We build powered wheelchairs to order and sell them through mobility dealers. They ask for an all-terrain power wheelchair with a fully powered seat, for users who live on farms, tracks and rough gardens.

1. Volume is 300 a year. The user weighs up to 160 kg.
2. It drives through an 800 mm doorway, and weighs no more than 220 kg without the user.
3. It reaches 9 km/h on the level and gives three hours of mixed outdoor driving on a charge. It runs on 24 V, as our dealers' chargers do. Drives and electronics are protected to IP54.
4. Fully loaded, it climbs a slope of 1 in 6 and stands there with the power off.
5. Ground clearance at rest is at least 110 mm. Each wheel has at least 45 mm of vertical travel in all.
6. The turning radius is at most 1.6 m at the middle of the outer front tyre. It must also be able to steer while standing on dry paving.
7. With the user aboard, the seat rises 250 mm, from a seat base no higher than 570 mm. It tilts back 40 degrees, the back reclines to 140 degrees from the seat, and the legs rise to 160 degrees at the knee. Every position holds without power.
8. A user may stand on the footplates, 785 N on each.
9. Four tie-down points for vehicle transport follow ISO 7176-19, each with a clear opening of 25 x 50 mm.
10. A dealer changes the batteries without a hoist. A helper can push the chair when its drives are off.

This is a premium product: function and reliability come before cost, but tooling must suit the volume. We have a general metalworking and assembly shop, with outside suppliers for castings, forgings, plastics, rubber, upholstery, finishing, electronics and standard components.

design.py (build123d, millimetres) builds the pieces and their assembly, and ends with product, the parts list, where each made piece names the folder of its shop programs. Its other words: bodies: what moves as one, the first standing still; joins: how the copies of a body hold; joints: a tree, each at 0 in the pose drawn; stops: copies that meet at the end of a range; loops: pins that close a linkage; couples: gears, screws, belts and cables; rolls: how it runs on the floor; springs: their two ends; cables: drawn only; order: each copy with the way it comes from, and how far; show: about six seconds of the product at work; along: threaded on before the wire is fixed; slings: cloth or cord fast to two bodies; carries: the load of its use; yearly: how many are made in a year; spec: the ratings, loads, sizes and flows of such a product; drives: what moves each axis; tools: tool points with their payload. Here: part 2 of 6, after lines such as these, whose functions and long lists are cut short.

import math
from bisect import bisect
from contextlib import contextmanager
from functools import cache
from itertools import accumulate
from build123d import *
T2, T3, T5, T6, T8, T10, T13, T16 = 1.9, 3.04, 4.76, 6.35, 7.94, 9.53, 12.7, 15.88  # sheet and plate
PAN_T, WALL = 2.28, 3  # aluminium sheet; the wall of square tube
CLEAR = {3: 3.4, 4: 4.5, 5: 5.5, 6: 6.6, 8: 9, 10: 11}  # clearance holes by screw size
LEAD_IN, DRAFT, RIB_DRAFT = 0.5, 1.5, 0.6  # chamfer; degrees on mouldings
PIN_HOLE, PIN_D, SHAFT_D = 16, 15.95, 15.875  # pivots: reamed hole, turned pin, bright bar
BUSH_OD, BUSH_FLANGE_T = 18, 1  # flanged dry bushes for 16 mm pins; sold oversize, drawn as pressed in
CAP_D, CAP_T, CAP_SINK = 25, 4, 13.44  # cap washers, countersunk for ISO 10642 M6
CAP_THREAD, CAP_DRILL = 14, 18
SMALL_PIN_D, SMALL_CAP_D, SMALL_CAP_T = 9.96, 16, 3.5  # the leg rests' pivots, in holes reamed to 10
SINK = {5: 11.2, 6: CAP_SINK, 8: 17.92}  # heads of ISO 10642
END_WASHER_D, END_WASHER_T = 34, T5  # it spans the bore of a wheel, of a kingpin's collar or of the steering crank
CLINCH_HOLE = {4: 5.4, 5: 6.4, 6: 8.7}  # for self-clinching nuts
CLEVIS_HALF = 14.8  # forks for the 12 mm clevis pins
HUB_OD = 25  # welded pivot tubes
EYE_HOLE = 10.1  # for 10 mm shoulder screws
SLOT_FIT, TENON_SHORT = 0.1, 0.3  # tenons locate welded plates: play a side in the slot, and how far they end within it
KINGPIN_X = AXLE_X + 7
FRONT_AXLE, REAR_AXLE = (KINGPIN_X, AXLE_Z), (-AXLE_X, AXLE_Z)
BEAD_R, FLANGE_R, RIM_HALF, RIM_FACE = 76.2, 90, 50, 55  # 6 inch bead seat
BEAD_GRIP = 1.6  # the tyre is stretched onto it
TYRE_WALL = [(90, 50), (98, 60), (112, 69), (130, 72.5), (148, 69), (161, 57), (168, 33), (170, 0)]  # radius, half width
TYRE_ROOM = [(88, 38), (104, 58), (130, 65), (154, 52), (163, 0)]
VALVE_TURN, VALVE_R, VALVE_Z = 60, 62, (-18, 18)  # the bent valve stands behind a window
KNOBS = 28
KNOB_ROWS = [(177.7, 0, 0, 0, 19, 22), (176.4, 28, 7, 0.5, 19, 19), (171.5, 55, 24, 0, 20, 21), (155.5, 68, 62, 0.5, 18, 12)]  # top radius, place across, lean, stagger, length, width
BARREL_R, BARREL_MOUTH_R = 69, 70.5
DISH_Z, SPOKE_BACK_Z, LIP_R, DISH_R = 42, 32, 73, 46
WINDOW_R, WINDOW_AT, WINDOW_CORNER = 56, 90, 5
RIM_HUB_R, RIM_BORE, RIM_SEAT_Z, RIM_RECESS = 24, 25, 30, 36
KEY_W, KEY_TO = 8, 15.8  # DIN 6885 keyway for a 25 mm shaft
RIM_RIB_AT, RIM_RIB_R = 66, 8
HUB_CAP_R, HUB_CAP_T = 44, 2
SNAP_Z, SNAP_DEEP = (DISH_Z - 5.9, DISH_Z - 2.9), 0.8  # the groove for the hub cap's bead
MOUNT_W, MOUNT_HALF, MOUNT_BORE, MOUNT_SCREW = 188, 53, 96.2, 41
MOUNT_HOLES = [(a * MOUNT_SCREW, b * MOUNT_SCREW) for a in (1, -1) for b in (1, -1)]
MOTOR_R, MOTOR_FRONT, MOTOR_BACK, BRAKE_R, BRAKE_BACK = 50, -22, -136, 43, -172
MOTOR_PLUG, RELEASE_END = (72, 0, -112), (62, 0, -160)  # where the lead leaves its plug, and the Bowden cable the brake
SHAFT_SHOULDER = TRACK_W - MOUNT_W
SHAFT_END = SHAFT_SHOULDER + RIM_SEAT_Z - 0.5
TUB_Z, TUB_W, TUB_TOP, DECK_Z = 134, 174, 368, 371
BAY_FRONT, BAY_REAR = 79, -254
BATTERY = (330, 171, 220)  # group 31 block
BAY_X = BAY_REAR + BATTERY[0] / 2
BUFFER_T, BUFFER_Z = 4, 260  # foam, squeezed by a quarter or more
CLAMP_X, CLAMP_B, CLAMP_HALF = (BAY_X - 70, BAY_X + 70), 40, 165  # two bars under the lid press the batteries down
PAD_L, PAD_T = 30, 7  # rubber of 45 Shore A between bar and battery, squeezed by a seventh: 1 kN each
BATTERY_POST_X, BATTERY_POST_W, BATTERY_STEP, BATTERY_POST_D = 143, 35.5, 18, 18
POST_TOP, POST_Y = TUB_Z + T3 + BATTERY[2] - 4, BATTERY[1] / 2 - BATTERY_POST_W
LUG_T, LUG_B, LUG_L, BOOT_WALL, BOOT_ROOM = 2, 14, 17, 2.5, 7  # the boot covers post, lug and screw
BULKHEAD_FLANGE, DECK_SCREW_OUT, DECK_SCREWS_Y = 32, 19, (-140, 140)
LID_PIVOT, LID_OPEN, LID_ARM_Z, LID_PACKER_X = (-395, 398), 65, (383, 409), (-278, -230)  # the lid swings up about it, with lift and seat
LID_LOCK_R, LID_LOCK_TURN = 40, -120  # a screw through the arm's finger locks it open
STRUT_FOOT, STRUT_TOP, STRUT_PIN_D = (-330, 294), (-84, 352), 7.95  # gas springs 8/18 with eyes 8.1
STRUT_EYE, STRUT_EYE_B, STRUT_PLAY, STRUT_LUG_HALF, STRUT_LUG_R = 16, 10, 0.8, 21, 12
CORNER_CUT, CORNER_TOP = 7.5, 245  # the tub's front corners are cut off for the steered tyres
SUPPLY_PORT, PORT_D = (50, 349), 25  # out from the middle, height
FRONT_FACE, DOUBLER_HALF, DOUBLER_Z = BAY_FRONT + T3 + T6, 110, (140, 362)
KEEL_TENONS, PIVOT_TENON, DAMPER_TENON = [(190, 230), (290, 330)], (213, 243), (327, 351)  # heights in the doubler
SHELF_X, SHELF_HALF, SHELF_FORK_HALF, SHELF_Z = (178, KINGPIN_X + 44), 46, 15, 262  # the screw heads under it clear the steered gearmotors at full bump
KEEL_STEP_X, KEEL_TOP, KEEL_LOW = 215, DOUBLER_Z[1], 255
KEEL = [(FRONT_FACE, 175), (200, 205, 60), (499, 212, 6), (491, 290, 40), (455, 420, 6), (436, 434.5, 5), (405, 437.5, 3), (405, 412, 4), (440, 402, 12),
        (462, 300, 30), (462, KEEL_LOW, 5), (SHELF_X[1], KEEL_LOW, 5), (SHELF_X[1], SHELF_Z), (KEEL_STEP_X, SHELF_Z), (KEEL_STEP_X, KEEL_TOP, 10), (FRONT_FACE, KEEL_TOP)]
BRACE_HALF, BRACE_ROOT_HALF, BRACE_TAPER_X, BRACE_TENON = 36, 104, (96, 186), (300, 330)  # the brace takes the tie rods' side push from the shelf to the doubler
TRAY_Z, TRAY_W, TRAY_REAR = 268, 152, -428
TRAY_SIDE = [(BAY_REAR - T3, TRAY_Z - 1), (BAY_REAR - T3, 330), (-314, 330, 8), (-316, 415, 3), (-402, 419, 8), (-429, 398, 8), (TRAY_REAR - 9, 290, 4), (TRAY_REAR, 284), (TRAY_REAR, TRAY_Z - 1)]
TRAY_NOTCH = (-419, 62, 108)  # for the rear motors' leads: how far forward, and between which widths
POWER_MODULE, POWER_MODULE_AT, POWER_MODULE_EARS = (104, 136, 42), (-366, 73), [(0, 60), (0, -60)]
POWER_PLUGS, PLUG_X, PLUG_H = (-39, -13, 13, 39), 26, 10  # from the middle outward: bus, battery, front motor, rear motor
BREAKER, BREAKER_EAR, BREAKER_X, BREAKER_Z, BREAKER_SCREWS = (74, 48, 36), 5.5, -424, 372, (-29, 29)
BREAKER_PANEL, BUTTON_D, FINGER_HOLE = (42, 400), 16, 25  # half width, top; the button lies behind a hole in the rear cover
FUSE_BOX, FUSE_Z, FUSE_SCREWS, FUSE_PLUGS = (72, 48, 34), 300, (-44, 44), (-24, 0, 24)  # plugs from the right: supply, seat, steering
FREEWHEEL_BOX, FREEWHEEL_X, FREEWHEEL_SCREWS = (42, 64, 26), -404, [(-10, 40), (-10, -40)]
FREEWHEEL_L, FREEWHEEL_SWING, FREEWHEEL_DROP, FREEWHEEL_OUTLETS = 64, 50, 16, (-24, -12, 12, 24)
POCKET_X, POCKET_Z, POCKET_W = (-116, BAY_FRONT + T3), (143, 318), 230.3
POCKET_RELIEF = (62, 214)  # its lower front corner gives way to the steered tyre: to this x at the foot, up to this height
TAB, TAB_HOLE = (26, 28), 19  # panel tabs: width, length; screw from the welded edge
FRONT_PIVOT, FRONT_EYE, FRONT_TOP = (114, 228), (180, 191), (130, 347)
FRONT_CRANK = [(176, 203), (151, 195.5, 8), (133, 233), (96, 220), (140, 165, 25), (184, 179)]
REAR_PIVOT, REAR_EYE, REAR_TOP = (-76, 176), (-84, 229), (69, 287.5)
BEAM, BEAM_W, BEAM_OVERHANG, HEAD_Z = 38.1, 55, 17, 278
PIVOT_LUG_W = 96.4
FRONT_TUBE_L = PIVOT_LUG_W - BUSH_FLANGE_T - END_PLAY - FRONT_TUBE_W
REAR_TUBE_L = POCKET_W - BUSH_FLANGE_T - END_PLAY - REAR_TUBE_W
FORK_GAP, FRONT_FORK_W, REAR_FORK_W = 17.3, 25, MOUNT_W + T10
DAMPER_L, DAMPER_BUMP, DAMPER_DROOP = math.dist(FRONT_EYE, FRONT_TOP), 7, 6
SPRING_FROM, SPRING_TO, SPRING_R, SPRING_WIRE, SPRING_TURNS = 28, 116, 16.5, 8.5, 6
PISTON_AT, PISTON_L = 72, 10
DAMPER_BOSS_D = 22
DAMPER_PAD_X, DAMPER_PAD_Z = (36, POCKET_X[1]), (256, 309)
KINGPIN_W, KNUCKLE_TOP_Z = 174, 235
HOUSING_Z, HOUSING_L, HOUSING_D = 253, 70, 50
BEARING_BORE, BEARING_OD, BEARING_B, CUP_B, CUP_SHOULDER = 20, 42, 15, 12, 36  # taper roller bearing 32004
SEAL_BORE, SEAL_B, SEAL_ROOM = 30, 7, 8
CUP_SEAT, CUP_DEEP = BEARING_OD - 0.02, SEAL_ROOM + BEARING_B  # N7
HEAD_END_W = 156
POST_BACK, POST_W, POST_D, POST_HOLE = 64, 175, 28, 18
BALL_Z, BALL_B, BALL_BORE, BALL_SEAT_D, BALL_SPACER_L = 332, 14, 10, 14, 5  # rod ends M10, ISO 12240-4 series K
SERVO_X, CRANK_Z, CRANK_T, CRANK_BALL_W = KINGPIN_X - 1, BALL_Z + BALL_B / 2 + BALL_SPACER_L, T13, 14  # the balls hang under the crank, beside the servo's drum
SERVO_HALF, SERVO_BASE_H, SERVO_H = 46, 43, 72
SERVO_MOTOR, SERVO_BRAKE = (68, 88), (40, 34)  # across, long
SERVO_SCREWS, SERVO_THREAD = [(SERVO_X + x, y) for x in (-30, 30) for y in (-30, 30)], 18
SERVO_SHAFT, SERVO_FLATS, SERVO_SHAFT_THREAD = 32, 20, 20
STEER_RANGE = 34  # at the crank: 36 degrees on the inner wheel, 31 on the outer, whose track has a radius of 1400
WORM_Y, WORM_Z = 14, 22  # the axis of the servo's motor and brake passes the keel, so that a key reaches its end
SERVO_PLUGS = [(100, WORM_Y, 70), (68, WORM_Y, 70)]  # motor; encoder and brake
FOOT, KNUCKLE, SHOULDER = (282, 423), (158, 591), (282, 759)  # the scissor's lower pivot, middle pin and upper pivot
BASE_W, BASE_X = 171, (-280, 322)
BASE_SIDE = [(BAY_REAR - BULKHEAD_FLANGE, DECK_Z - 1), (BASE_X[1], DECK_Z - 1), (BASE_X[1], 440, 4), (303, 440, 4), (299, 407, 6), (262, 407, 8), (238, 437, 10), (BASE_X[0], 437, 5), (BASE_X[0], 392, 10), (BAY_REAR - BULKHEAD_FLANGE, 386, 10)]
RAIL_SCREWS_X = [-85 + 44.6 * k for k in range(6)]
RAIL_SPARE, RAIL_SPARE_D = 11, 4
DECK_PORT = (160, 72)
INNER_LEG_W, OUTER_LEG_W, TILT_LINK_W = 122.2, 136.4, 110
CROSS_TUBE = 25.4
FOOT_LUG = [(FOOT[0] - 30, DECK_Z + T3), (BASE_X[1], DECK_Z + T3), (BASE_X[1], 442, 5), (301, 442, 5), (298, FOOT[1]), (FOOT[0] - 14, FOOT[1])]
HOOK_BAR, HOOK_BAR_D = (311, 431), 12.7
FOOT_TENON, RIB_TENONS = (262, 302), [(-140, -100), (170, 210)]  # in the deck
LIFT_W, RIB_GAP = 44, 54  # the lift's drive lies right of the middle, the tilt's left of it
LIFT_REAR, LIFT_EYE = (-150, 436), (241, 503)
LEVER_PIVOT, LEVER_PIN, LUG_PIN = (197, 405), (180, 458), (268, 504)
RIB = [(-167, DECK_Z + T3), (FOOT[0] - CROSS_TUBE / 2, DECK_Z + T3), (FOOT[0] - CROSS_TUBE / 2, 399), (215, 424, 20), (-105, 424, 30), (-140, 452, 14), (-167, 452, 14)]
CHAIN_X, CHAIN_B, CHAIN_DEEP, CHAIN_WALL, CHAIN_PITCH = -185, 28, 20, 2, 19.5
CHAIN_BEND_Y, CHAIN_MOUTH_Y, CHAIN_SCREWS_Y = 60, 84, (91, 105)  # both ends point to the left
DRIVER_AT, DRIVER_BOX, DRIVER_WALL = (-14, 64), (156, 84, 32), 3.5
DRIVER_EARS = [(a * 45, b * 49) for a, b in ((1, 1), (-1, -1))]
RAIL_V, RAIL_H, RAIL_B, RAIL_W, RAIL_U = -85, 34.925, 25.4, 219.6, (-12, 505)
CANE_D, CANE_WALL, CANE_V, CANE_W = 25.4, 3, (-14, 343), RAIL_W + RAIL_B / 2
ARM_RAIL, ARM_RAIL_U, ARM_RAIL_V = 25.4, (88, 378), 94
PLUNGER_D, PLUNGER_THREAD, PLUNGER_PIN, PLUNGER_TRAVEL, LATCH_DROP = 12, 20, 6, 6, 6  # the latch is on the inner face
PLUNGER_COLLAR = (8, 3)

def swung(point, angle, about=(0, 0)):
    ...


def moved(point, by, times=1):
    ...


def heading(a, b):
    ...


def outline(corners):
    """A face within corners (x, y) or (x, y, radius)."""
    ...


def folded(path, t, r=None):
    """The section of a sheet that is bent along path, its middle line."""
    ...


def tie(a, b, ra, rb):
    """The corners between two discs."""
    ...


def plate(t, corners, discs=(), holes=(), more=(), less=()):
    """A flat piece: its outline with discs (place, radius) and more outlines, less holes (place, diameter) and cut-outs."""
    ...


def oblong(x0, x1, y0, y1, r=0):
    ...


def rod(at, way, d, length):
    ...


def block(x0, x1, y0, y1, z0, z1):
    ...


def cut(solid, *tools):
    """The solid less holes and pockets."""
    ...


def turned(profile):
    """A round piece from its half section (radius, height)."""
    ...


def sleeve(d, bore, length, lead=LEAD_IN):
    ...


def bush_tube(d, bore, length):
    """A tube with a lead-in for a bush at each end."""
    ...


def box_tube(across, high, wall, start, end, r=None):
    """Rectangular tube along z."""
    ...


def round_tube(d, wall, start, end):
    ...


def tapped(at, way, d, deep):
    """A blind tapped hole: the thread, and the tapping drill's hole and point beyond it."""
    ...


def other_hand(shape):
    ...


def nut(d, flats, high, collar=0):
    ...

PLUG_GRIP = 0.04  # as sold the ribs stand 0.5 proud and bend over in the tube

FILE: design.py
def tube_plug(across, high, wall, r):
    """A ribbed plug for a tube that ends at z = 0; r is the tube's corner radius."""
    def layer(inset, z, t):
        a, b = across / 2 - inset, high / 2 - inset
        return rod((0, 0, z), (0, 0, 1), across - 2 * inset, t) if 2 * r == across else extrude(Plane.XY.offset(z) * outline(oblong(-a, a, -b, b, max(r - inset, 0.3))), t, dir=(0, 0, 1), mode=Mode.PRIVATE)

    with BuildPart() as part:
        add([layer(0, 0, 2.5), layer(wall + 1, -8, 8), layer(wall - PLUG_GRIP, -3.5, 0.9), layer(wall - PLUG_GRIP, -7, 0.9)])
        fillet(part.faces().sort_by(Axis.Z)[-1].edges(), 1.2)
        add(layer(wall + 2.6, -8, 8), mode=Mode.SUBTRACT)
    return part.part


def make_cane_plug():
    return tube_plug(CANE_D, CANE_D, CANE_WALL, CANE_D / 2)


def make_seat_rail_plug():
    return tube_plug(RAIL_H, RAIL_B, WALL, 1.5 * WALL)


def make_arm_rail_plug():
    return tube_plug(ARM_RAIL, ARM_RAIL, WALL, 1.5 * WALL)


def countersink(at, d, deep):
    """The room for a countersunk screw whose head is flush at this place, down -z."""
    r, head = CLEAR[d] / 2, SINK[d] / 2
    return Pos(at) * turned([(0, 0), (head, 0), (r, r - head), (r, -deep), (0, -deep)])


def make_cap_washer(d=CAP_D, t=CAP_T, screw=6):
    r, b, head = d / 2, CLEAR[screw] / 2, SINK[screw] / 2
    return turned([(b, 0), (r, 0), (r, t - 0.8), (r - 0.8, t), (head, t), (b, t - head + b)])


def make_small_cap_washer():
    return make_cap_washer(SMALL_CAP_D, SMALL_CAP_T, 5)


def make_wave_washer():
    """DIN 137 for M10, as pressed flat."""
    return round_tube(20, (20 - 10.5) / 2, 0, 0.5)


def make_plunger_body():
    """Index plunger M12 x 1.5; the thread points down."""
    with BuildPart() as part:
        add(turned([(0, 0), (PLUNGER_D / 2, 0), (PLUNGER_D / 2, 0.9 - PLUNGER_THREAD), (PLUNGER_D / 2 - 0.9, -PLUNGER_THREAD), (0, -PLUNGER_THREAD)]))
        add(nut(PLUNGER_PIN, 14, 7))
        Cylinder(PLUNGER_PIN / 2 + 0.03, 4 * PLUNGER_THREAD, mode=Mode.SUBTRACT)
        add(rod((0, 0, -PLUNGER_THREAD), (0, 0, 1), PLUNGER_COLLAR[0] + 0.1, PLUNGER_COLLAR[1] + PLUNGER_TRAVEL), mode=Mode.SUBTRACT)
    return part.part


def make_plunger_pin():
    """With its knob, and the collar that ends its travel."""
    r, tip, collar, top = PLUNGER_PIN / 2, -PLUNGER_THREAD - PLUNGER_TRAVEL, PLUNGER_COLLAR[0] / 2, PLUNGER_COLLAR[1] - PLUNGER_THREAD
    return turned([(0, tip), (r - LEAD_IN, tip), (r, tip + LEAD_IN), (r, -PLUNGER_THREAD), (collar, -PLUNGER_THREAD), (collar, top), (r, top),
                   (r, 7.3), (7.7, 7.3), (7.7, 16, 8), (12.5, 21, 2), (12.5, 27, 3), (6, 31.3, 8), (0, 31.3)])


def make_black_cap_washer():
    """The same washer, powder coated, for the back and the lift's lever."""
    return make_cap_washer()


def pivot_pin(length):
    """A turned pin, tapped M6 at both ends for cap washers."""
    if length < 2 * CAP_DRILL + 10:
        return sleeve(PIN_D, 6, length)
    return cut(sleeve(PIN_D, 0, length), tapped((0, 0, 0), (0, 0, 1), 6, CAP_THREAD), tapped((0, 0, length), (0, 0, -1), 6, CAP_THREAD))


def cross_shaft(half):
    """Bright bar, tapped M6 at both ends."""
    return cut(rod((0, 0, -half), (0, 0, 1), SHAFT_D, 2 * half), *(tapped((0, 0, s * half), (0, 0, -s), 6, CAP_THREAD) for s in (1, -1)))


# ================================================================ wheels
def make_tyre():
    with BuildPart() as part:
        with BuildSketch(Plane.XZ):
            with BuildLine():
                Spline(*TYRE_WALL, *[(r, -w) for r, w in TYRE_WALL[-2::-1]])
                Polyline((FLANGE_R, -RIM_HALF), (BEAD_R - BEAD_GRIP, -RIM_HALF), (BEAD_R - BEAD_GRIP, RIM_HALF), (FLANGE_R, RIM_HALF))
            make_face()
            with BuildLine():
                room = Spline(*TYRE_ROOM, *[(r, -w) for r, w in TYRE_ROOM[-2::-1]])
                Line(room @ 1, room @ 0)
            make_face(mode=Mode.SUBTRACT)
            with Locations(*[(TYRE_WALL[3][0] + 3, s * (TYRE_WALL[3][1] - 1.6)) for s in (1, -1)]):  # rib round each side wall
                Circle(2)
        revolve(axis=Axis.Z)
        add([Rot(0, 0, 360 * (k + stagger) / KNOBS) * Pos(top, 0, s * across) * Rot(0, -s * lean, 0) * block(-13 if lean < 45 else -6, 0, -long / 2, long / 2, -wide / 2, wide / 2)
             for top, across, lean, stagger, long, wide in KNOB_ROWS for s in ((1, -1) if across else (1,)) for k in range(KNOBS)])
        stem = turned([(0, VALVE_Z[0] - 3.5), (3.5, VALVE_Z[0] - 3.5, 2), (3.5, VALVE_Z[1] - 10), (4.5, VALVE_Z[1] - 10), (4.5, VALVE_Z[1], 1.5), (0, VALVE_Z[1])])
        add([Rot(0, 0, VALVE_TURN) * each for each in (Pos(VALVE_R, 0) * stem, rod((VALVE_R, 0, VALVE_Z[0] + 1), (1, 0, 0), 6, BEAD_R - VALVE_R))])
    return part.part


RIM_RIBS = [swung((RIM_RIB_AT, 0), 120 * k) for k in range(3)]
RIM_FRONT = [(RIM_RECESS / 2, DISH_Z), (DISH_R + 8, DISH_Z, 30), (BARREL_R + 1, RIM_FACE - 5), (LIP_R, RIM_FACE), (FLANGE_R, RIM_FACE, 3)]


def rim_casting(profile):
    """The wheel's body with its ribs and three windows, which have draft to both sides."""
    def window(z, grow):
        lens = Face(Wire.make_circle(BARREL_R - 0.5 + grow)) & (Pos(WINDOW_AT, 0) * Face(Wire.make_circle(WINDOW_R + grow)))
        lens = lens.faces()[0]
        tips = [v for v in lens.vertices() if abs(v.Y) > 1]
        return Pos(0, 0, z) * lens.fillet_2d(WINDOW_CORNER + grow, tips).outer_wire()

    def rib(z, grow):
        nose, root = RIM_RIB_AT - RIM_RIB_R - grow, BARREL_MOUTH_R + 1
        return Pos(0, 0, z) * outline([(root, -16 - grow), (root, 16 + grow), (nose, 5 + grow / 2, 7 + grow), (nose, -5 - grow / 2, 7 + grow)]).outer_wire()

    with BuildPart() as part:
        add(turned(profile))
        boss = Solid.make_loft([rib(min(corner[1] for corner in profile), 0), rib(SPOKE_BACK_Z + 3, 2)], ruled=True)
        add([Rot(0, 0, 120 * k) * boss for k in range(3)])
        opening = Solid.make_loft([window(SPOKE_BACK_Z - 8, 0.3), window(SPOKE_BACK_Z + 4, 0), window(RIM_FACE + 6, 0.8)], ruled=True)
        add([Rot(0, 0, 60 + 120 * k) * opening for k in range(3)], mode=Mode.SUBTRACT)
        notch = outline([(-6.5, -RIM_HALF - 6), (6.5, -RIM_HALF - 6), (5, VALVE_Z[0] + 8, 4), (-5, VALVE_Z[0] + 8, 4)])  # the valve's way through the barrel
        extrude(Rot(0, 0, VALVE_TURN) * (Plane.YZ.offset(VALVE_R) * notch), FLANGE_R - VALVE_R, dir=(*swung((1, 0), VALVE_TURN), 0), mode=Mode.SUBTRACT)
    return part.part


RIM_BACK = [(BARREL_MOUTH_R, -RIM_HALF), (BARREL_R - 0.1, SPOKE_BACK_Z, 0), (RIM_HUB_R + 1.5, SPOKE_BACK_Z - 3, 4)]


def make_rim():
    b, r = RIM_BORE / 2, RIM_RECESS / 2
    groove = [(r, SNAP_Z[0]), (r + SNAP_DEEP, SNAP_Z[0]), (r + SNAP_DEEP, SNAP_Z[1]), (r, SNAP_Z[1])]
    profile = [(b + LEAD_IN, 0), (b, LEAD_IN), (b, RIM_SEAT_Z), (r, RIM_SEAT_Z), *groove, *RIM_FRONT, (FLANGE_R, RIM_HALF), (BEAD_R, RIM_HALF),
               (BEAD_R, 1 - RIM_HALF), (BEAD_R - 1, -RIM_HALF), *RIM_BACK, (RIM_HUB_R, 0)]
    return cut(rim_casting(profile), block(0, KEY_TO, -KEY_W / 2, KEY_W / 2, 0, RIM_SEAT_Z), *(tapped((*at, -RIM_HALF), (0, 0, 1), 8, 18) for at in RIM_RIBS))


def make_bead_ring():
    with BuildPart() as part:
        with BuildSketch():
            Circle(FLANGE_R)
            Circle(BARREL_MOUTH_R, mode=Mode.SUBTRACT)
            with Locations(*RIM_RIBS):
                Circle(RIM_RIB_R + 3)
                Circle(CLEAR[8] / 2, mode=Mode.SUBTRACT)
        extrude(amount=T5)
    return part.part


def make_hub_cap():
    with BuildPart() as part:
        with BuildSketch() as lobes:
            Circle(HUB_CAP_R)
            with PolarLocations(WINDOW_AT, 3, 60):
                Circle(WINDOW_R + 7, mode=Mode.SUBTRACT)
            fillet([v for v in lobes.vertices() if min(abs(swung((v.X, v.Y), 60 * k)[1]) for k in range(3)) > 1], 6)
        extrude(amount=HUB_CAP_T)
        chamfer(part.faces().sort_by(Axis.Z)[-1].edges(), 1)
        r = RIM_RECESS / 2
        add(turned([(r - 1.4, 0), (r - 1.2, -5.5), (r - 0.3, -5.5), (r + 0.32, -3.4), (r + 0.32, SNAP_Z[1] - DISH_Z - 0.03), (r, SNAP_Z[1] - DISH_Z), (r, 0)]))
    return part.part


def make_end_washer():
    return round_tube(END_WASHER_D, (END_WASHER_D - CLEAR[10]) / 2, 0, END_WASHER_T)


# ================================================================ gearmotors, bought complete; z points out from the flange
def make_gear_case():
    with BuildPart() as part:
        with BuildSketch():
            RectangleRounded(2 * MOUNT_HALF - 2, 2 * MOUNT_HALF - 2, 11)
            Circle(45, mode=Mode.SUBTRACT)
            with Locations(*MOUNT_HOLES):
                Circle(4, mode=Mode.SUBTRACT)
        extrude(amount=-10)
        add(turned([(6.05, MOTOR_FRONT), (MOTOR_R, MOTOR_FRONT), (MOTOR_R, -10), (48, -10), (48, 46), (34, 62), (32, 84), (16.05, 84), (16.05, 44), (40, 44), (40, -4), (6.05, -4)]))
    return part.part


def make_output_shaft():
    """The planet carrier with its 25 mm shaft and 8 mm key."""
    with BuildPart() as part:
        add(turned([(0, 18), (6.5, 18), (6.5, -3.7), (39, -3.7), (39, 43.7), (16, 43.7), (16, SHAFT_SHOULDER), (12.49, SHAFT_SHOULDER), (12.49, SHAFT_END - 0.5), (12, SHAFT_END),
                    (5, SHAFT_END), (5, SHAFT_END - 26), (0, SHAFT_END - 26)]))
        add(block(10, KEY_TO - 0.3, 0.02 - KEY_W / 2, KEY_W / 2 - 0.02, SHAFT_SHOULDER + 2, SHAFT_END - 1))
    return part.part


def make_drive_motor():
    """Steel can with magnets, brush chamber and the lead's keyed plug in its socket."""
    with BuildPart() as part:
        add(turned([(6.05, MOTOR_FRONT), (MOTOR_R, MOTOR_FRONT), (MOTOR_R, MOTOR_BACK, 3), (6.05, MOTOR_BACK), (6.05, -127), (42, -127), (42, -100), (36.6, -100), (36.6, -29), (6.05, -29)]))
        add([rod((45, 0, MOTOR_PLUG[2]), (1, 0, 0), 26, 15), rod((45, 0, MOTOR_PLUG[2]), (1, 0, 0), 20, MOTOR_PLUG[0] - 45)])
    return part.part


def make_armature():
    """Sun pinion, wound core, commutator and brake disc on one shaft."""
    return turned([(0, 17), (6, 17), (6, -29.3), (12, -29.3), (12, -32), (31, -32, 5), (31, -42), (36, -42), (36, -94), (31, -94), (31, -106, 5), (17, -106), (17, -123), (12, -123), (12, -126.7), (6, -126.7),
                   (6, -140), (33, -140), (33, -145), (6, -145), (6, -152), (0, -152)])


def make_parking_brake():
    with BuildPart() as part:
        add(turned([(7, MOTOR_BACK), (BRAKE_R, MOTOR_BACK), (BRAKE_R, BRAKE_BACK, 6), (0, BRAKE_BACK), (0, -153), (7, -153), (7, -145.3), (35, -145.3), (35, -139.7), (7, -139.7)]))
        add([block(BRAKE_R - 3, BRAKE_R + 9, -7, 7, RELEASE_END[2] - 6, RELEASE_END[2] + 6), rod(RELEASE_END, (-1, 0, 0), 8, 12)])  # release cam and the cable's adjuster
    return part.part


# ================================================================ chassis
def corner_cuts(x):
    return [block(x, x + 20, y, y + 20, TUB_Z - 1, CORNER_TOP) for y in (TUB_W - CORNER_CUT, CORNER_CUT - TUB_W - 20)]


STRUT_NOTCH = [(STRUT_TOP[0] + k * half, z, r) for k, half, z, r in ((1, STRUT_LUG_HALF + 5, TUB_TOP + 1, 0), (-1, STRUT_LUG_HALF + 5, TUB_TOP + 1, 0),
                                                                     (-1, STRUT_LUG_R + 5, STRUT_TOP[1] - STRUT_LUG_R - 3, 6), (1, STRUT_LUG_R + 5, STRUT_TOP[1] - STRUT_LUG_R - 3, 6))]
LID_LOCK, LID_LOCK_OPEN = (moved(LID_PIVOT, swung((LID_LOCK_R, 0), LID_LOCK_TURN + turn)) for turn in (0, LID_OPEN))
CORNER_B = math.sqrt(2) * CORNER_CUT - 0.1


def make_tub_corner():
    return plate(T2, oblong(-CORNER_B / 2, CORNER_B / 2, TUB_Z, CORNER_TOP - SLOT_FIT))


def make_battery_tub():
    side, low = TUB_W + T3 / 2, TUB_Z + T3 / 2
    with BuildPart() as part:
        extrude(Plane.YZ.offset(BAY_REAR - T3) * folded([(-side, TUB_TOP), (-side, low), (side, low), (side, TUB_TOP)], T3), BAY_FRONT - BAY_REAR + 2 * T3, dir=(1, 0, 0))
        add(corner_cuts(BAY_FRONT - CORNER_CUT), mode=Mode.SUBTRACT)
        add(rod((REAR_PIVOT[0], -200, REAR_PIVOT[1]), (0, 1, 0), 12, 400), mode=Mode.SUBTRACT)
        add([rod((BAY_X + a * 140, b * 140, TUB_Z), (0, 0, 1), 10, T3) for a in (1, -1) for b in (1, -1)], mode=Mode.SUBTRACT)  # drains
        extrude(Plane.XZ * outline(STRUT_NOTCH), 200, both=True, mode=Mode.SUBTRACT)
    return part.part


def bulkhead(more):
    """Its inner face is x = 0; the top flange points to +x."""
    floor = TUB_Z + T3
    with BuildPart() as part:
        extrude(Plane.XZ * folded([(T3 / 2, floor), (T3 / 2, DECK_Z - T3 / 2), (BULKHEAD_FLANGE, DECK_Z - T3 / 2)], T3), TUB_W, both=True)
        extrude(Plane.YZ * outline([(6 - TUB_W, floor), (TUB_W - 6, floor), (TUB_W, floor + 6), (TUB_W, 400), (-TUB_W, 400), (-TUB_W, floor + 6)]), 50, both=True, mode=Mode.INTERSECT)
        add([rod((DECK_SCREW_OUT, y, DECK_Z), (0, 0, -1), CLEAR[10], T3) for y in DECK_SCREWS_Y] + more, mode=Mode.SUBTRACT)
    return part.part


def make_front_bulkhead():
    return bulkhead(corner_cuts(0))


def make_rear_bulkhead():
    return bulkhead([rod((0, y, FUSE_Z), (1, 0, 0), 5, T3) for y in FUSE_SCREWS] + [rod((0, s * SUPPLY_PORT[0], SUPPLY_PORT[1]), (1, 0, 0), PORT_D, T3) for s in (1, -1)])


def slot_for(x0, x1, y0, y1):
    return oblong(min(x0, x1) - SLOT_FIT, max(x0, x1) + SLOT_FIT, min(y0, y1) - SLOT_FIT, max(y0, y1) + SLOT_FIT)


def doubler_tenon(heights):
    return oblong(FRONT_FACE - T6 + TENON_SHORT, FRONT_FACE + 1, *heights)


FRONT_LUGS = [("Pivot lug", PIVOT_LUG_W, T6, PIVOT_TENON), ("Inner damper lug", FRONT_FORK_W - T10, T10, DAMPER_TENON), ("Outer damper lug", FRONT_FORK_W + FORK_GAP, T13, DAMPER_TENON)]


def make_bulkhead_doubler():
    """It spreads the loads of the keel and of the front arms' lugs to the floor and the deck"""
    slots = [slot_for(-T10 / 2, T10 / 2, *heights) for heights in KEEL_TENONS] + [slot_for(s * w, s * (w + t), *heights) for _, w, t, heights in FRONT_LUGS for s in (1, -1)]
    return plate(T6, oblong(-DOUBLER_HALF, DOUBLER_HALF, *DOUBLER_Z, 4), less=slots)


def make_keel():
    tenons = [*(doubler_tenon(heights) for heights in KEEL_TENONS), oblong(KEEL_STEP_X - 1, KEEL_STEP_X + T3 - TENON_SHORT, *BRACE_TENON)]
    return plate(T10, KEEL, holes=[(FRONT_PIVOT, 10.5)], more=tenons, less=[[(106, 258, 8), (154, 258, 8), (128, 340, 8), (106, 340, 8)]])


def make_servo_shelf():
    """Its forked rear end is welded along both sides of the keel."""
    half = [(SHELF_X[0], SHELF_FORK_HALF, 6), (KEEL_STEP_X - 10, SHELF_HALF, 20), (SHELF_X[1], SHELF_HALF, 6)]
    return plate(T8, half + [(x, -y, r) for x, y, r in half[::-1]], holes=[(at, CLEAR[10]) for at in SERVO_SCREWS], less=[slot_for(SHELF_X[0], KEEL_STEP_X, -T10 / 2, T10 / 2)])


def make_keel_brace():
    """It lies on doubler and keel, and is bent down the keel's step to the servo shelf"""
    rear, top, front = FRONT_FACE - T3, KEEL_TOP + T3 / 2, KEEL_STEP_X + T3 / 2
    half = [(rear, BRACE_ROOT_HALF, 3), (BRACE_TAPER_X[0], BRACE_ROOT_HALF, 8), (BRACE_TAPER_X[1], BRACE_HALF, 30), (front + T3, BRACE_HALF, 0)]
    with BuildPart() as part:
        extrude(Plane.XZ * folded([(rear, top), (front, top), (front, SERVO_Z)], T3), BRACE_ROOT_HALF, both=True)
        extrude(outline(half + [(x, -y, r) for x, y, r in half[::-1]]), DECK_Z, dir=(0, 0, 1), mode=Mode.INTERSECT)
        extrude(Plane.YZ.offset(KEEL_STEP_X) * outline(slot_for(-T10 / 2, T10 / 2, *BRACE_TENON)), T3, dir=(1, 0, 0), mode=Mode.SUBTRACT)
    return part.part


def bulkhead_lug(t, eye, r, low, high, hole, tenon):
    return plate(t, [(FRONT_FACE, low), (eye[0], eye[1] - r), (eye[0], eye[1] + r), (FRONT_FACE, high)], discs=[(eye, r)], holes=[(eye, hole)], more=[doubler_tenon(tenon)])


def make_pivot_lug():
    return bulkhead_lug(T6, FRONT_PIVOT, 16, 188, 268, 10.5, PIVOT_TENON)


def make_inner_damper_lug():
    return bulkhead_lug(T10, FRONT_TOP, 13, 318, 360, 8, DAMPER_TENON)


def make_outer_damper_lug():
    return bulkhead_lug(T13, FRONT_TOP, 13, 318, 360, EYE_HOLE, DAMPER_TENON)


def make_module_tray():
    side, low = TRAY_W - T3 / 2, TRAY_Z + T3 / 2
    with BuildPart() as part:
        extrude(Plane.YZ.offset(-450) * folded([(-side, 430), (-side, low), (side, low), (side, 430)], T3), 200, dir=(1, 0, 0))
        extrude(Plane.XZ * outline(TRAY_SIDE), 200, both=True, mode=Mode.INTERSECT)
        for s in (1, -1):
            extrude(Plane.XY.offset(TRAY_Z) * outline(oblong(TRAY_REAR - 20, TRAY_NOTCH[0], s * TRAY_NOTCH[1], s * TRAY_NOTCH[2], 6)), T3, dir=(0, 0, 1), mode=Mode.SUBTRACT)
        add([rod((x, -200, z), (0, 1, 0), d, 400) for (x, z), d in ((LID_PIVOT, 12.5), (LID_LOCK_OPEN, CLEAR[10]), (STRUT_FOOT, 10))], mode=Mode.SUBTRACT)
        add([rod((FREEWHEEL_X + x, y, TRAY_Z), (0, 0, 1), 5, T3) for x, y in FREEWHEEL_SCREWS], mode=Mode.SUBTRACT)
        add([rod((POWER_MODULE_AT[0] + x, s * POWER_MODULE_AT[1] + y, TRAY_Z), (0, 0, 1), CLINCH_HOLE[5], T3) for s in (1, -1) for x, y in POWER_MODULE_EARS], mode=Mode.SUBTRACT)
    return part.part

def make_breaker_panel():
    half, top = BREAKER_PANEL
    return plate(T3, [(-25, TRAY_Z + T3), (25, TRAY_Z + T3), (half, 345, 30), (half, top, 6), (-half, top, 6), (-half, 345, 30)],
                 holes=[((0, BREAKER_Z), BUTTON_D + 1), *(((y, BREAKER_Z), 5) for y in BREAKER_SCREWS)])


def make_right_arm_pocket():
    """A channel on the tub's side that carries the outer ends of the rear arm's pivot and of its damper."""
    web, low, high = POCKET_W + T3 / 2, POCKET_Z[0] + T3 / 2, POCKET_Z[1] - T3 / 2
    with BuildPart() as part:
        extrude(Plane.YZ.offset(POCKET_X[0]) * folded([(low, TUB_W + T3), (low, web), (high, web), (high, TUB_W + T3)], T3), POCKET_X[1] - POCKET_X[0], dir=(1, 0, 0))
        x, z = POCKET_RELIEF
        extrude(outline([(x, POCKET_Z[0] - 1), (POCKET_X[1], POCKET_Z[0] - 1), (POCKET_X[1], z), (x, POCKET_Z[0] + 12)]), 300, dir=(0, 0, 1), mode=Mode.SUBTRACT)
        add([rod((*at, POCKET_W), (0, 0, 1), d, T3) for at, d in ((REAR_PIVOT, 10.5), (REAR_TOP, 18))], mode=Mode.SUBTRACT)
        with BuildSketch(Plane.XY.offset(POCKET_W)):
            with Locations(moved(REAR_EYE, (1, 0))):
                SlotOverall(34, 22, rotation=8)
        extrude(amount=T3, mode=Mode.SUBTRACT)
    return part.part


def make_left_arm_pocket():
    return other_hand(make_right_arm_pocket())


def make_pivot_pad():
    return plate(T10, oblong(-22, 22, -16, 16, 8), holes=[((0, 0), 10)])


def make_damper_pad():
    """It spreads the moment of the rear damper's boss over the tub's side and into the bulkhead."""
    return plate(T6, oblong(*DAMPER_PAD_X, *DAMPER_PAD_Z, 6))


def make_inner_damper_boss():
    return sleeve(DAMPER_BOSS_D, 8, REAR_FORK_W - TUB_W - T3 - T6)


def make_outer_damper_boss():
    r, b, step, end = DAMPER_BOSS_D / 2, EYE_HOLE / 2, POCKET_W - REAR_FORK_W - FORK_GAP, 40 - FORK_GAP
    return turned([(b, 0), (r - LEAD_IN, 0), (r, LEAD_IN), (r, step), (8.9, step), (8.9, end - LEAD_IN), (8.4, end), (b, end)])


def make_panel_tab():
    return plate(T5, [(-TAB[0] / 2, 0), (TAB[0] / 2, 0), (TAB[0] / 2, TAB[1], 6), (-TAB[0] / 2, TAB[1], 6)], holes=[((0, TAB_HOLE), 5)])


def make_battery():
    long, wide, high = BATTERY
    with BuildPart() as part:
        Box(long, wide, high, align=(Align.CENTER, Align.CENTER, Align.MIN))
        fillet(part.edges(), 5)
        with Locations(*[(a * long / 2, 0, high) for a in (1, -1)]):
            Box(2 * (long / 2 - BATTERY_POST_X + 20), wide, 2 * BATTERY_STEP + 8, mode=Mode.SUBTRACT)
        add([rod((a * BATTERY_POST_X, BATTERY_POST_W, high - BATTERY_STEP - 4), (0, 0, 1), BATTERY_POST_D, BATTERY_STEP) for a in (1, -1)])
        add([rod((a * BATTERY_POST_X, BATTERY_POST_W, high - 4), (0, 0, -1), 8, 16) for a in (1, -1)], mode=Mode.SUBTRACT)  # M8 terminals
        for a in (1, -1):  # a handle over each step
            with BuildSketch(Plane.XY.offset(high - 12)):
                with Locations((a * (BATTERY_POST_X - 8), -35)):
                    RectangleRounded(50, 90, 8)
                    RectangleRounded(32, 74, 4, mode=Mode.SUBTRACT)
            extrude(amount=8)
    return part.part


def make_battery_pad():
    return plate(PAD_T, oblong(-CLAMP_B / 2, CLAMP_B / 2, -PAD_L / 2, PAD_L / 2, 3))


def make_clamp_bar():
    return plate(T8, oblong(-CLAMP_B / 2, CLAMP_B / 2, -CLAMP_HALF, CLAMP_HALF, 4))


def make_cable_lug():
    """On the post's top; its barrel hangs beside the post, toward +x."""
    with BuildPart() as part:
        add(plate(LUG_T, oblong(0, LUG_L, -LUG_B / 2, LUG_B / 2), discs=[((0, 0), 8)], holes=[((0, 0), 8.4)]))
        add(block(BATTERY_POST_D / 2 + 0.5, LUG_L, -LUG_B / 2, LUG_B / 2, -10, 0))
    return part.part


def make_fuse_link():
    """On the tops of two posts; the fuse lies in a closed holder between their boots."""
    half = POST_Y - LUG_L - 1.5
    with BuildPart() as part:
        with BuildSketch(Plane.XY.offset(-9)):
            RectangleRounded(24, 2 * half, 4)
        extrude(amount=17)
        ends = [(0, s * POST_Y) for s in (1, -1)]
        add(plate(LUG_T, oblong(-LUG_B / 2, LUG_B / 2, -POST_Y, POST_Y), discs=[(at, 8) for at in ends], holes=[(at, 8.4) for at in ends]))
    return part.part


def make_terminal_boot():
    """About the post's top; its hood points to +x, and its slit skirt grips the post."""
    r, half, foot = BATTERY_POST_D / 2, LUG_B / 2 + 1, 2 - BATTERY_STEP
    with BuildPart() as part:
        with BuildSketch(Plane.XY.offset(foot)):
            Circle(r + BOOT_WALL)
            Rectangle(LUG_L + 1, 2 * (half + BOOT_WALL), align=(Align.MIN, Align.CENTER))
        extrude(amount=BOOT_ROOM + BOOT_WALL - foot)
        fillet(part.faces().sort_by(Axis.Z)[-1].edges(), 1.5)
        add([rod((0, 0, foot), (0, 0, 1), 2 * r - 0.08, BOOT_ROOM - foot), block(0, LUG_L + 1, -half, half, foot, BOOT_ROOM)], mode=Mode.SUBTRACT)
    return part.part


def make_battery_buffer():
    return plate(BUFFER_T, oblong(-70, 70, -30, 30, 5))


def make_power_module():
    deep, wide, high = POWER_MODULE
    with BuildPart() as part:
        Box(deep, wide, 5, align=(Align.CENTER, Align.CENTER, Align.MIN))
        Box(deep, wide - 32, high, align=(Align.CENTER, Align.CENTER, Align.MIN))
        fillet(part.edges().filter_by(Axis.Z), 5)
        add([block(PLUG_X - 14, PLUG_X + 14, y - 10, y + 10, high, high + PLUG_H) for y in POWER_PLUGS])  # keyed plugs
        add([rod((*at, 0), (0, 0, 1), CLEAR[5], 5) for at in POWER_MODULE_EARS], mode=Mode.SUBTRACT)
    return part.part


def make_circuit_breaker():
    long, wide, high = BREAKER
    with BuildPart() as part:
        Box(long, wide, BREAKER_EAR, align=(Align.CENTER, Align.CENTER, Align.MIN))
        Box(long - 30, wide, high - 8, align=(Align.CENTER, Align.CENTER, Align.MIN))
        add([rod((a * 12, 0, high - 8), (0, 0, 1), 8, 8) for a in (1, -1)] + [rod((0, 0, 0), (0, 0, -1), BUTTON_D, T3 + 4)])  # terminals and button
        add([rod((x, 0, 0), (0, 0, 1), CLEAR[5], BREAKER_EAR) for x in BREAKER_SCREWS], mode=Mode.SUBTRACT)
    return part.part


def make_fuse_box():
    long, wide, high = FUSE_BOX
    with BuildPart() as part:
        Box(long, wide, high, align=(Align.CENTER, Align.CENTER, Align.MIN))
        fillet(part.edges().filter_by(Axis.Z), 3)
        Box(long + 30, 18, BREAKER_EAR, align=(Align.CENTER, Align.CENTER, Align.MIN))
        add([block(x - 9, x + 9, wide / 2, wide / 2 + PLUG_H, 14, 30) for x in FUSE_PLUGS])  # keyed plugs
        add([rod((x, 0, 0), (0, 0, 1), CLEAR[5], BREAKER_EAR) for x in FUSE_SCREWS], mode=Mode.SUBTRACT)
    return part.part


def freewheel_arm(turn, half, low, high):
    return Rot(0, 0, turn) * block(-FREEWHEEL_L, 0, -half, half, low - FREEWHEEL_DROP, high - FREEWHEEL_DROP)


def make_freewheel_case():
    """It hangs under z = 0; the ends of its slot stop the lever."""
    deep, wide, high = FREEWHEEL_BOX
    with BuildPart() as part:
        Box(deep, wide, high, align=(Align.CENTER, Align.CENTER, Align.MAX))
        fillet(part.edges().filter_by(Axis.Z), 2)
        add(block(FREEWHEEL_SCREWS[0][0] - 8, FREEWHEEL_SCREWS[0][0] + 8, -wide / 2 - 16, wide / 2 + 16, -BREAKER_EAR, 0))
        add([rod((deep / 2, y, -FREEWHEEL_DROP), (1, 0, 0), 8, 6) for y in FREEWHEEL_OUTLETS])  # the cables' adjusters
        add([freewheel_arm(k * FREEWHEEL_SWING / 2, 5, -4.1, 4.1) for k in (1, 0, -1)] + [rod((0, 0, -FREEWHEEL_DROP - 4.1), (0, 0, 1), 28.1, 8.2)], mode=Mode.SUBTRACT)
        add([rod((*at, 0), (0, 0, -1), CLEAR[5], BREAKER_EAR) for at in FREEWHEEL_SCREWS], mode=Mode.SUBTRACT)
    return part.part


def make_freewheel_lever():
    with BuildPart() as part:
        add([freewheel_arm(0, 5, -4, 4), rod((0, 0, -FREEWHEEL_DROP - 4), (0, 0, 1), 28, 8)])
        with Locations((8 - FREEWHEEL_L, 0, -FREEWHEEL_DROP - 3)):
            Sphere(11)
    return part.part


# ================================================================ suspension and steering
BEAM_RISE = heading(FRONT_PIVOT, (KINGPIN_X - BEAM / 2, HEAD_Z))
BEAM_L = (KINGPIN_X - BEAM / 2 - FRONT_PIVOT[0]) / math.cos(math.radians(BEAM_RISE))


def make_arm_beam():
    """Along z from the pivot, x up; its front end is mitred to the head, which all four walls meet."""
    with BuildPart() as part:
        add(box_tube(BEAM, BEAM, WALL, -BEAM_OVERHANG, BEAM_L + 10))
        split(bisect_by=Plane((0, 0, BEAM_L), z_dir=(-math.sin(math.radians(BEAM_RISE)), 0, math.cos(math.radians(BEAM_RISE)))), keep=Keep.BOTTOM)
        add(rod((0, -BEAM, 0), (0, 1, 0), HUB_OD, 2 * BEAM), mode=Mode.SUBTRACT)
    return part.part


def make_arm_head():
    """Along z from the middle plane, coped for the kingpin housing."""
    return cut(box_tube(BEAM, BEAM, WALL, BEAM_W - 4, HEAD_END_W), rod((0, -BEAM, KINGPIN_W), (0, 1, 0), HOUSING_D, 2 * BEAM))


def kingpin_housing(allowance):
    """Its seats are turned smaller by the allowance, and bored to size once the arm is welded."""
    r, c, top, step = HOUSING_D / 2, LEAD_IN, HOUSING_L, CUP_SHOULDER / 2
    mouth, seat, lead = CUP_SEAT / 2 + c, CUP_SEAT / 2 - allowance, c + allowance
    return turned([(mouth, 0), (r - c, 0), (r, c), (r, top - c), (r - c, top), (mouth, top), (seat, top - lead), (seat, top - CUP_DEEP), (step, top - CUP_DEEP), (step, CUP_DEEP), (seat, CUP_DEEP), (seat, lead)])


def make_kingpin_housing():
    return kingpin_housing(0)


def make_front_pivot_tube():
    return bush_tube(HUB_OD - 0.1, BUSH_OD, FRONT_TUBE_L)


def make_rear_pivot_tube():
    return bush_tube(HUB_OD - 0.1, BUSH_OD, REAR_TUBE_L)


def make_front_pivot_sleeve():
    return sleeve(PIN_D, 10.2, PIVOT_LUG_W - T10 / 2)


def make_rear_pivot_sleeve():
    return sleeve(PIN_D, 10.2, POCKET_W - TUB_W - T3 - T10)


def crank_plate(t, corners, pivot, eye, hole):
    return plate(t, corners, discs=[(pivot, 20), (eye, 13)], holes=[(pivot, HUB_OD), (eye, hole)])


def make_inner_damper_crank():
    return crank_plate(T10, FRONT_CRANK, FRONT_PIVOT, FRONT_EYE, 8)


def make_outer_damper_crank():
    return crank_plate(T13, FRONT_CRANK, FRONT_PIVOT, FRONT_EYE, EYE_HOLE)


def make_rear_damper_horn():
    return crank_plate(T13, tie(REAR_PIVOT, REAR_EYE, 20, 13), REAR_PIVOT, REAR_EYE, EYE_HOLE)


def mount_holes(axle):
    return [(axle, MOUNT_BORE), *((moved(axle, at), CLEAR[8]) for at in MOUNT_HOLES)]


def make_rear_arm():
    x, z, h = *REAR_AXLE, MOUNT_HALF
    corners = [(x - h - 4, z - h, 12), (x + h + 4, z - h, 30), (-180, 150, 100), (REAR_PIVOT[0], REAR_PIVOT[1] - 22), (REAR_PIVOT[0] + 20, REAR_PIVOT[1] + 6), (REAR_EYE[0] + 12, REAR_EYE[1] + 4),
               (REAR_EYE[0] - 3, REAR_EYE[1] + 12), (-170, 222, 100), (x + h + 4, z + h + 4, 30), (x - h - 4, z + h + 4, 12)]
    return plate(T10, corners, discs=[(REAR_PIVOT, 22), (REAR_EYE, 13)], holes=[*mount_holes(REAR_AXLE), (REAR_PIVOT, HUB_OD), (REAR_EYE, 8)])


def make_knuckle_plate():
    x, z, h = *FRONT_AXLE, MOUNT_HALF
    return plate(T10, [(x - h - 4, z - h, 12), (x + h + 4, z - h, 12), (x + h + 4, KNUCKLE_TOP_Z), (x - h - 4, KNUCKLE_TOP_Z)], holes=mount_holes(FRONT_AXLE))


def make_knuckle_top():
    """Forward of the kingpin, and out from the middle."""
    edge, post = MOUNT_W + T10, (-POST_BACK, POST_W)
    corners = [(MOUNT_HALF, edge), (-POST_BACK - 19, edge, 14), (-POST_BACK - 19, POST_W - 19, 17), (12, KINGPIN_W - 23, 22), (MOUNT_HALF, edge - 14, 8)]
    return plate(T16, corners, holes=[((0, KINGPIN_W), BEARING_BORE), (post, POST_HOLE)])


POST_L = BALL_Z - BALL_B / 2 - KNUCKLE_TOP_Z


def make_steering_post():
    r, spigot, seat = POST_D / 2, POST_HOLE / 2 - 0.1, BALL_SEAT_D / 2
    body = turned([(0, 0), (spigot - LEAD_IN, 0), (spigot, LEAD_IN), (spigot, T16), (r, T16), (r, T16 + 20), (11, POST_L - 12), (seat, POST_L - 4), (seat, POST_L), (0, POST_L)])
    return cut(body, tapped((0, 0, POST_L), (0, 0, -1), BALL_BORE, 19))


COLLAR_L = HOUSING_Z + SEAL_ROOM - KNUCKLE_TOP_Z - T16
KINGPIN_TOP = HOUSING_Z + HOUSING_L - SEAL_ROOM + COLLAR_L
KINGPIN_L = KINGPIN_TOP - KNUCKLE_TOP_Z - 1


def make_kingpin():
    r = BEARING_BORE / 2
    return cut(turned([(0, -4), (12.5, -4), (13, -3.5), (13, 0), (r, 0), (r, KINGPIN_L - LEAD_IN), (r - LEAD_IN, KINGPIN_L), (0, KINGPIN_L)]), tapped((0, 0, KINGPIN_L), (0, 0, -1), 10, 20))


def make_kingpin_collar():
    """The seal's lip runs on it."""
    return sleeve(SEAL_BORE, BEARING_BORE + 0.1, COLLAR_L, 1)


def make_kingpin_spacer():
    """It is faced to suit, so that the cones have no play under the tightened screw."""
    return sleeve(26, BEARING_BORE + 0.5, HOUSING_L - 2 * (SEAL_ROOM + BEARING_B))


CRANK_BALLS = [(KINGPIN_X - POST_BACK - SERVO_X, s * CRANK_BALL_W) for s in (1, -1)]


def make_steering_crank():
    x, y = CRANK_BALLS[0]
    with BuildPart() as part:
        with BuildSketch():
            add(outline([(30, 25, 22), (x - 18, y + 18, 16), (x - 18, -y - 18, 16), (30, -25, 22)]))
            with Locations(*CRANK_BALLS):
                Circle(BALL_BORE / 2, mode=Mode.SUBTRACT)
            with BuildSketch(mode=Mode.SUBTRACT):
                Circle(SERVO_SHAFT / 2 + 0.1)
                Rectangle(2 * SERVO_SHAFT, SERVO_FLATS + 0.1, mode=Mode.INTERSECT)
        extrude(amount=CRANK_T)
    return part.part


def make_ball_spacer():
    return sleeve(BALL_SEAT_D, BALL_BORE + 0.2, BALL_SPACER_L, 0.3)


SERVO_Z = SHELF_Z + T8
SERVO_SEAT = CRANK_Z - SERVO_Z
SERVO_TIP = SERVO_SEAT + CRANK_T - 0.3


def stop_finger(turn, play=0):
    return Rot(0, 0, turn) * block(-38 - 10 * play, 0, -8, 8, 28 - play, 46 + play)


def make_steering_servo():
    """A worm stage in the base, with the motor ahead and the brake behind, and two planetary stages in the drum. The output's axis is z, and its finger meets the ends of a pocket at full lock."""
    with BuildPart() as part:
        with BuildSketch():
            RectangleRounded(2 * SERVO_HALF, 2 * SERVO_HALF, 10)
        extrude(amount=SERVO_BASE_H)
        add(rod((0, 0, SERVO_BASE_H), (0, 0, 1), 2 * SERVO_HALF - 2, SERVO_H - SERVO_BASE_H))
        add([rod((SERVO_HALF, WORM_Y, WORM_Z), (1, 0, 0), *SERVO_MOTOR), rod((-SERVO_HALF, WORM_Y, WORM_Z), (-1, 0, 0), *SERVO_BRAKE)])
        with BuildSketch(Plane((SERVO_HALF + SERVO_MOTOR[1], WORM_Y, WORM_Z), z_dir=(1, 0, 0))):  # the socket for winding it by hand
            RegularPolygon(3, 6, major_radius=False)
        extrude(amount=-6, mode=Mode.SUBTRACT)
        add([rod(at, (0, 0, -1), 14, 18) for at in SERVO_PLUGS])
        add([stop_finger(k * STEER_RANGE / 2, 0.2) for k in range(-2, 3)], mode=Mode.SUBTRACT)
        add(turned([(0, 22), (27.3, 22), (27.3, 48.2), (22.05, 48.2), (22.05, SERVO_H), (0, SERVO_H)]), mode=Mode.SUBTRACT)
        add([rod((x - SERVO_X, y, 0), (0, 0, 1), 10, SERVO_THREAD) for x, y in SERVO_SCREWS], mode=Mode.SUBTRACT)
    return part.part


def make_servo_output():
    r, seat, top, floor = SERVO_SHAFT / 2, SERVO_SEAT, SERVO_TIP, SERVO_TIP - SERVO_SHAFT_THREAD
    with BuildPart() as part:
        add(turned([(0, 22.2), (27, 22.2), (27, 48), (22, 48), (22, seat), (r, seat), (r, top - LEAD_IN), (r - LEAD_IN, top), (5, top), (5, floor), (0, floor)]))
        add(stop_finger(0))
        add([block(-r, r, y, y + r, seat, top) for y in (SERVO_FLATS / 2, -SERVO_FLATS / 2 - r)], mode=Mode.SUBTRACT)
    return part.part


def along_x(profile):
    """A round piece about X from its half section (along, radius)."""
    with BuildPart() as part:
        with BuildSketch():
            add(outline(profile))
        revolve(axis=Axis.X)
    return part.part


def with_eye(body, at, r, wide, hole):
    with BuildPart() as part:
        add(body)
        add(rod((at, 0, -wide / 2), (0, 0, 1), 2 * r, wide))
        add(rod((at, 0, -wide), (0, 0, 1), hole, 2 * wide), mode=Mode.SUBTRACT)
    return part.part


def make_damper_body():
    """The piston meets the ends of its bore at full bump and full droop."""
    low, high = PISTON_AT - DAMPER_BUMP, PISTON_AT + PISTON_L + DAMPER_DROOP
    body = along_x([(6, 0), (6, 8), (SPRING_FROM - 10, 8), (SPRING_FROM - 5, 21), (SPRING_FROM, 21), (SPRING_FROM, 12), (high + 14, 12), (high + 14, 5.05), (high, 5.05), (high, 9), (low, 9), (low, 0)])
    return with_eye(body, 0, 11, FORK_GAP - 0.6, EYE_HOLE)


def make_damper_rod():
    body = along_x([(PISTON_AT, 0), (PISTON_AT, 8.95), (PISTON_AT + PISTON_L, 8.95), (PISTON_AT + PISTON_L, 5), (SPRING_TO, 5), (SPRING_TO, 21), (SPRING_TO + 3, 21), (SPRING_TO + 9, 8), (DAMPER_L - 6, 8), (DAMPER_L - 6, 0)])
    return with_eye(body, DAMPER_L, 11, FORK_GAP - 0.6, EYE_HOLE)


def make_damper_spring():
    """Its ends are ground flat."""
    length = SPRING_TO - SPRING_FROM
    with BuildPart() as part:
        with BuildLine() as path:
            turn = Helix(length / SPRING_TURNS, length, SPRING_R)
        with BuildSketch(Plane(turn @ 0, z_dir=turn % 0)):
            Circle(SPRING_WIRE / 2)
        sweep(path=path.line, is_frenet=True)
        Box(4 * SPRING_R, 4 * SPRING_R, length, align=(Align.CENTER, Align.CENTER, Align.MIN), mode=Mode.INTERSECT)
    return part.part


# ================================================================ lift
FLOOR_Z = DECK_Z + T3
RIBS_W = (LIFT_W - RIB_GAP / 2 - T6, LIFT_W + RIB_GAP / 2)
DECK_SCREWS = [(x, y) for x in (BAY_FRONT + DECK_SCREW_OUT, BAY_REAR - DECK_SCREW_OUT) for y in DECK_SCREWS_Y]


def make_lift_base():
    """The lid of the battery tub; its turned-up sides are the lower rails."""
    side, low = BASE_W + T3 / 2, DECK_Z + T3 / 2
    across = [((x, FOOT[1]), CLEAR[5]) for x in RAIL_SCREWS_X] + [((x + a * RAIL_SPARE, FOOT[1]), RAIL_SPARE_D) for x in RAIL_SCREWS_X for a in (1, -1)]
    down = [*((at, CLEAR[10]) for at in DECK_SCREWS), (DECK_PORT, PORT_D), *((moved(DRIVER_AT, at), CLINCH_HOLE[4]) for at in DRIVER_EARS), *(((CHAIN_X, y), CLINCH_HOLE[5]) for y in CHAIN_SCREWS_Y)]
    slots = [slot_for(*FOOT_TENON, s * OUTER_LEG_W, s * (OUTER_LEG_W + T8)) for s in (1, -1)] + [slot_for(*along, -w, -w - T6) for along in RIB_TENONS for w in RIBS_W]
    with BuildPart() as part:
        extrude(Plane.YZ.offset(-300) * folded([(-side, 450), (-side, low), (side, low), (side, 450)], T3), 650, dir=(1, 0, 0))
        extrude(Plane.XZ * outline(BASE_SIDE), 200, both=True, mode=Mode.INTERSECT)
        add([rod((x, -200, z), (0, 1, 0), d, 400) for (x, z), d in across], mode=Mode.SUBTRACT)
        add([rod((*at, DECK_Z), (0, 0, 1), d, T3) for at, d in down], mode=Mode.SUBTRACT)
        for slot in slots:
            extrude(Plane.XY.offset(DECK_Z) * outline(slot), T3, dir=(0, 0, 1), mode=Mode.SUBTRACT)
    return part.part


LID_ARM_W = BASE_W - T13 - T5
LID_PIN_W = LID_ARM_W + T5 - CLEVIS_HALF
STRUT_W = BASE_W + T3 + T8
STRUT_PIN_L = STRUT_EYE_B + STRUT_PLAY
STRUT_L = math.dist(STRUT_FOOT, STRUT_TOP)


def make_lid_arm():
    """Its eye has play, so that the screwed-down lid lies on the bulkheads and not on the pins."""
    return plate(T5, oblong(LID_PIVOT[0], LID_PACKER_X[1] + 4, *LID_ARM_Z, 3), discs=[(LID_PIVOT, 16), (LID_LOCK, 12)], more=[tie(LID_PIVOT, LID_LOCK, 16, 12)], holes=[(LID_PIVOT, 13), (LID_LOCK, CLEAR[10])])


def make_lid_packer():
    return plate(T13, oblong(*LID_PACKER_X, *LID_ARM_Z, 3))


def make_lid_boss():
    return sleeve(22, 12.1, TRAY_W - T3 - LID_PIN_W + CLEVIS_HALF)


def make_strut_lug():
    (x, z), half, r = STRUT_TOP, STRUT_LUG_HALF, STRUT_LUG_R
    corners = [(x + half, FLOOR_Z + 13, 2), (x - half, FLOOR_Z + 13, 2), (x - half, DECK_Z, 4), (x - r, z - r, 8), (x + r, z - r, 8), (x + half, DECK_Z, 4)]
    return plate(T8, corners, holes=[(STRUT_TOP, 8)])


def strut_stud(root):
    """The gas spring's eye turns on its end, from z = 0 up."""
    r = STRUT_PIN_D / 2
    return cut(turned([*root, (r, STRUT_PIN_L - LEAD_IN), (r - LEAD_IN, STRUT_PIN_L), (0, STRUT_PIN_L)]), tapped((0, 0, STRUT_PIN_L), (0, 0, -1), 5, 11))


def make_strut_pin():
    r = STRUT_PIN_D / 2
    return strut_stud([(0, -T8), (r - LEAD_IN, -T8), (r, LEAD_IN - T8)])


def make_strut_post():
    """Its foot is welded to the tray's side."""
    foot = TRAY_W - STRUT_W
    return strut_stud([(0, foot - T3), (4.4, foot - T3), (4.9, foot - T3 + LEAD_IN), (4.9, foot), (18, foot), (18, foot + 4), (9, foot + 8), (7, 0), (STRUT_PIN_D / 2, 0)])


def make_gas_spring_tube():
    """X runs from its eye to the rod's."""
    body = along_x([(5, 0), (5, 4.9), (20, 4.9), (20, 9, 3), (200, 9), (201, 8.4), (202, 9), (212, 9, 1.5), (212, 4.1), (26, 4.1), (26, 0)])
    return with_eye(body, 0, STRUT_EYE / 2, STRUT_EYE_B, 8.1)


def make_gas_spring_rod():
    body = along_x([(STRUT_L - 207, 0), (STRUT_L - 207, 4), (STRUT_L - 20, 4), (STRUT_L - 20, 4.9), (STRUT_L - 5, 4.9), (STRUT_L - 5, 0)])
    return with_eye(body, STRUT_L, STRUT_EYE / 2, STRUT_EYE_B, 8.1)


def make_base_cross_tube():
    return box_tube(CROSS_TUBE, CROSS_TUBE, WALL, -OUTER_LEG_W, OUTER_LEG_W)


def deck_tenon(along):
    return oblong(*along, DECK_Z + TENON_SHORT, FLOOR_Z + 1)


def make_foot_lug():
    """Its thickness leaves 26.6 beside it for the front tie-down's strap"""
    return plate(T8, FOOT_LUG, discs=[(FOOT, 14)], holes=[(FOOT, PIN_HOLE), (HOOK_BAR, HOOK_BAR_D + SLOT_FIT)], more=[deck_tenon(FOOT_TENON)])


def make_hook_bar():
    return rod((0, 0, OUTER_LEG_W), (0, 0, 1), HOOK_BAR_D, BASE_W - OUTER_LEG_W)


def make_drive_rib():
    return plate(T6, RIB, holes=[(LIFT_REAR, PIN_HOLE), (LEVER_PIVOT, PIN_HOLE)], more=[deck_tenon(along) for along in RIB_TENONS])
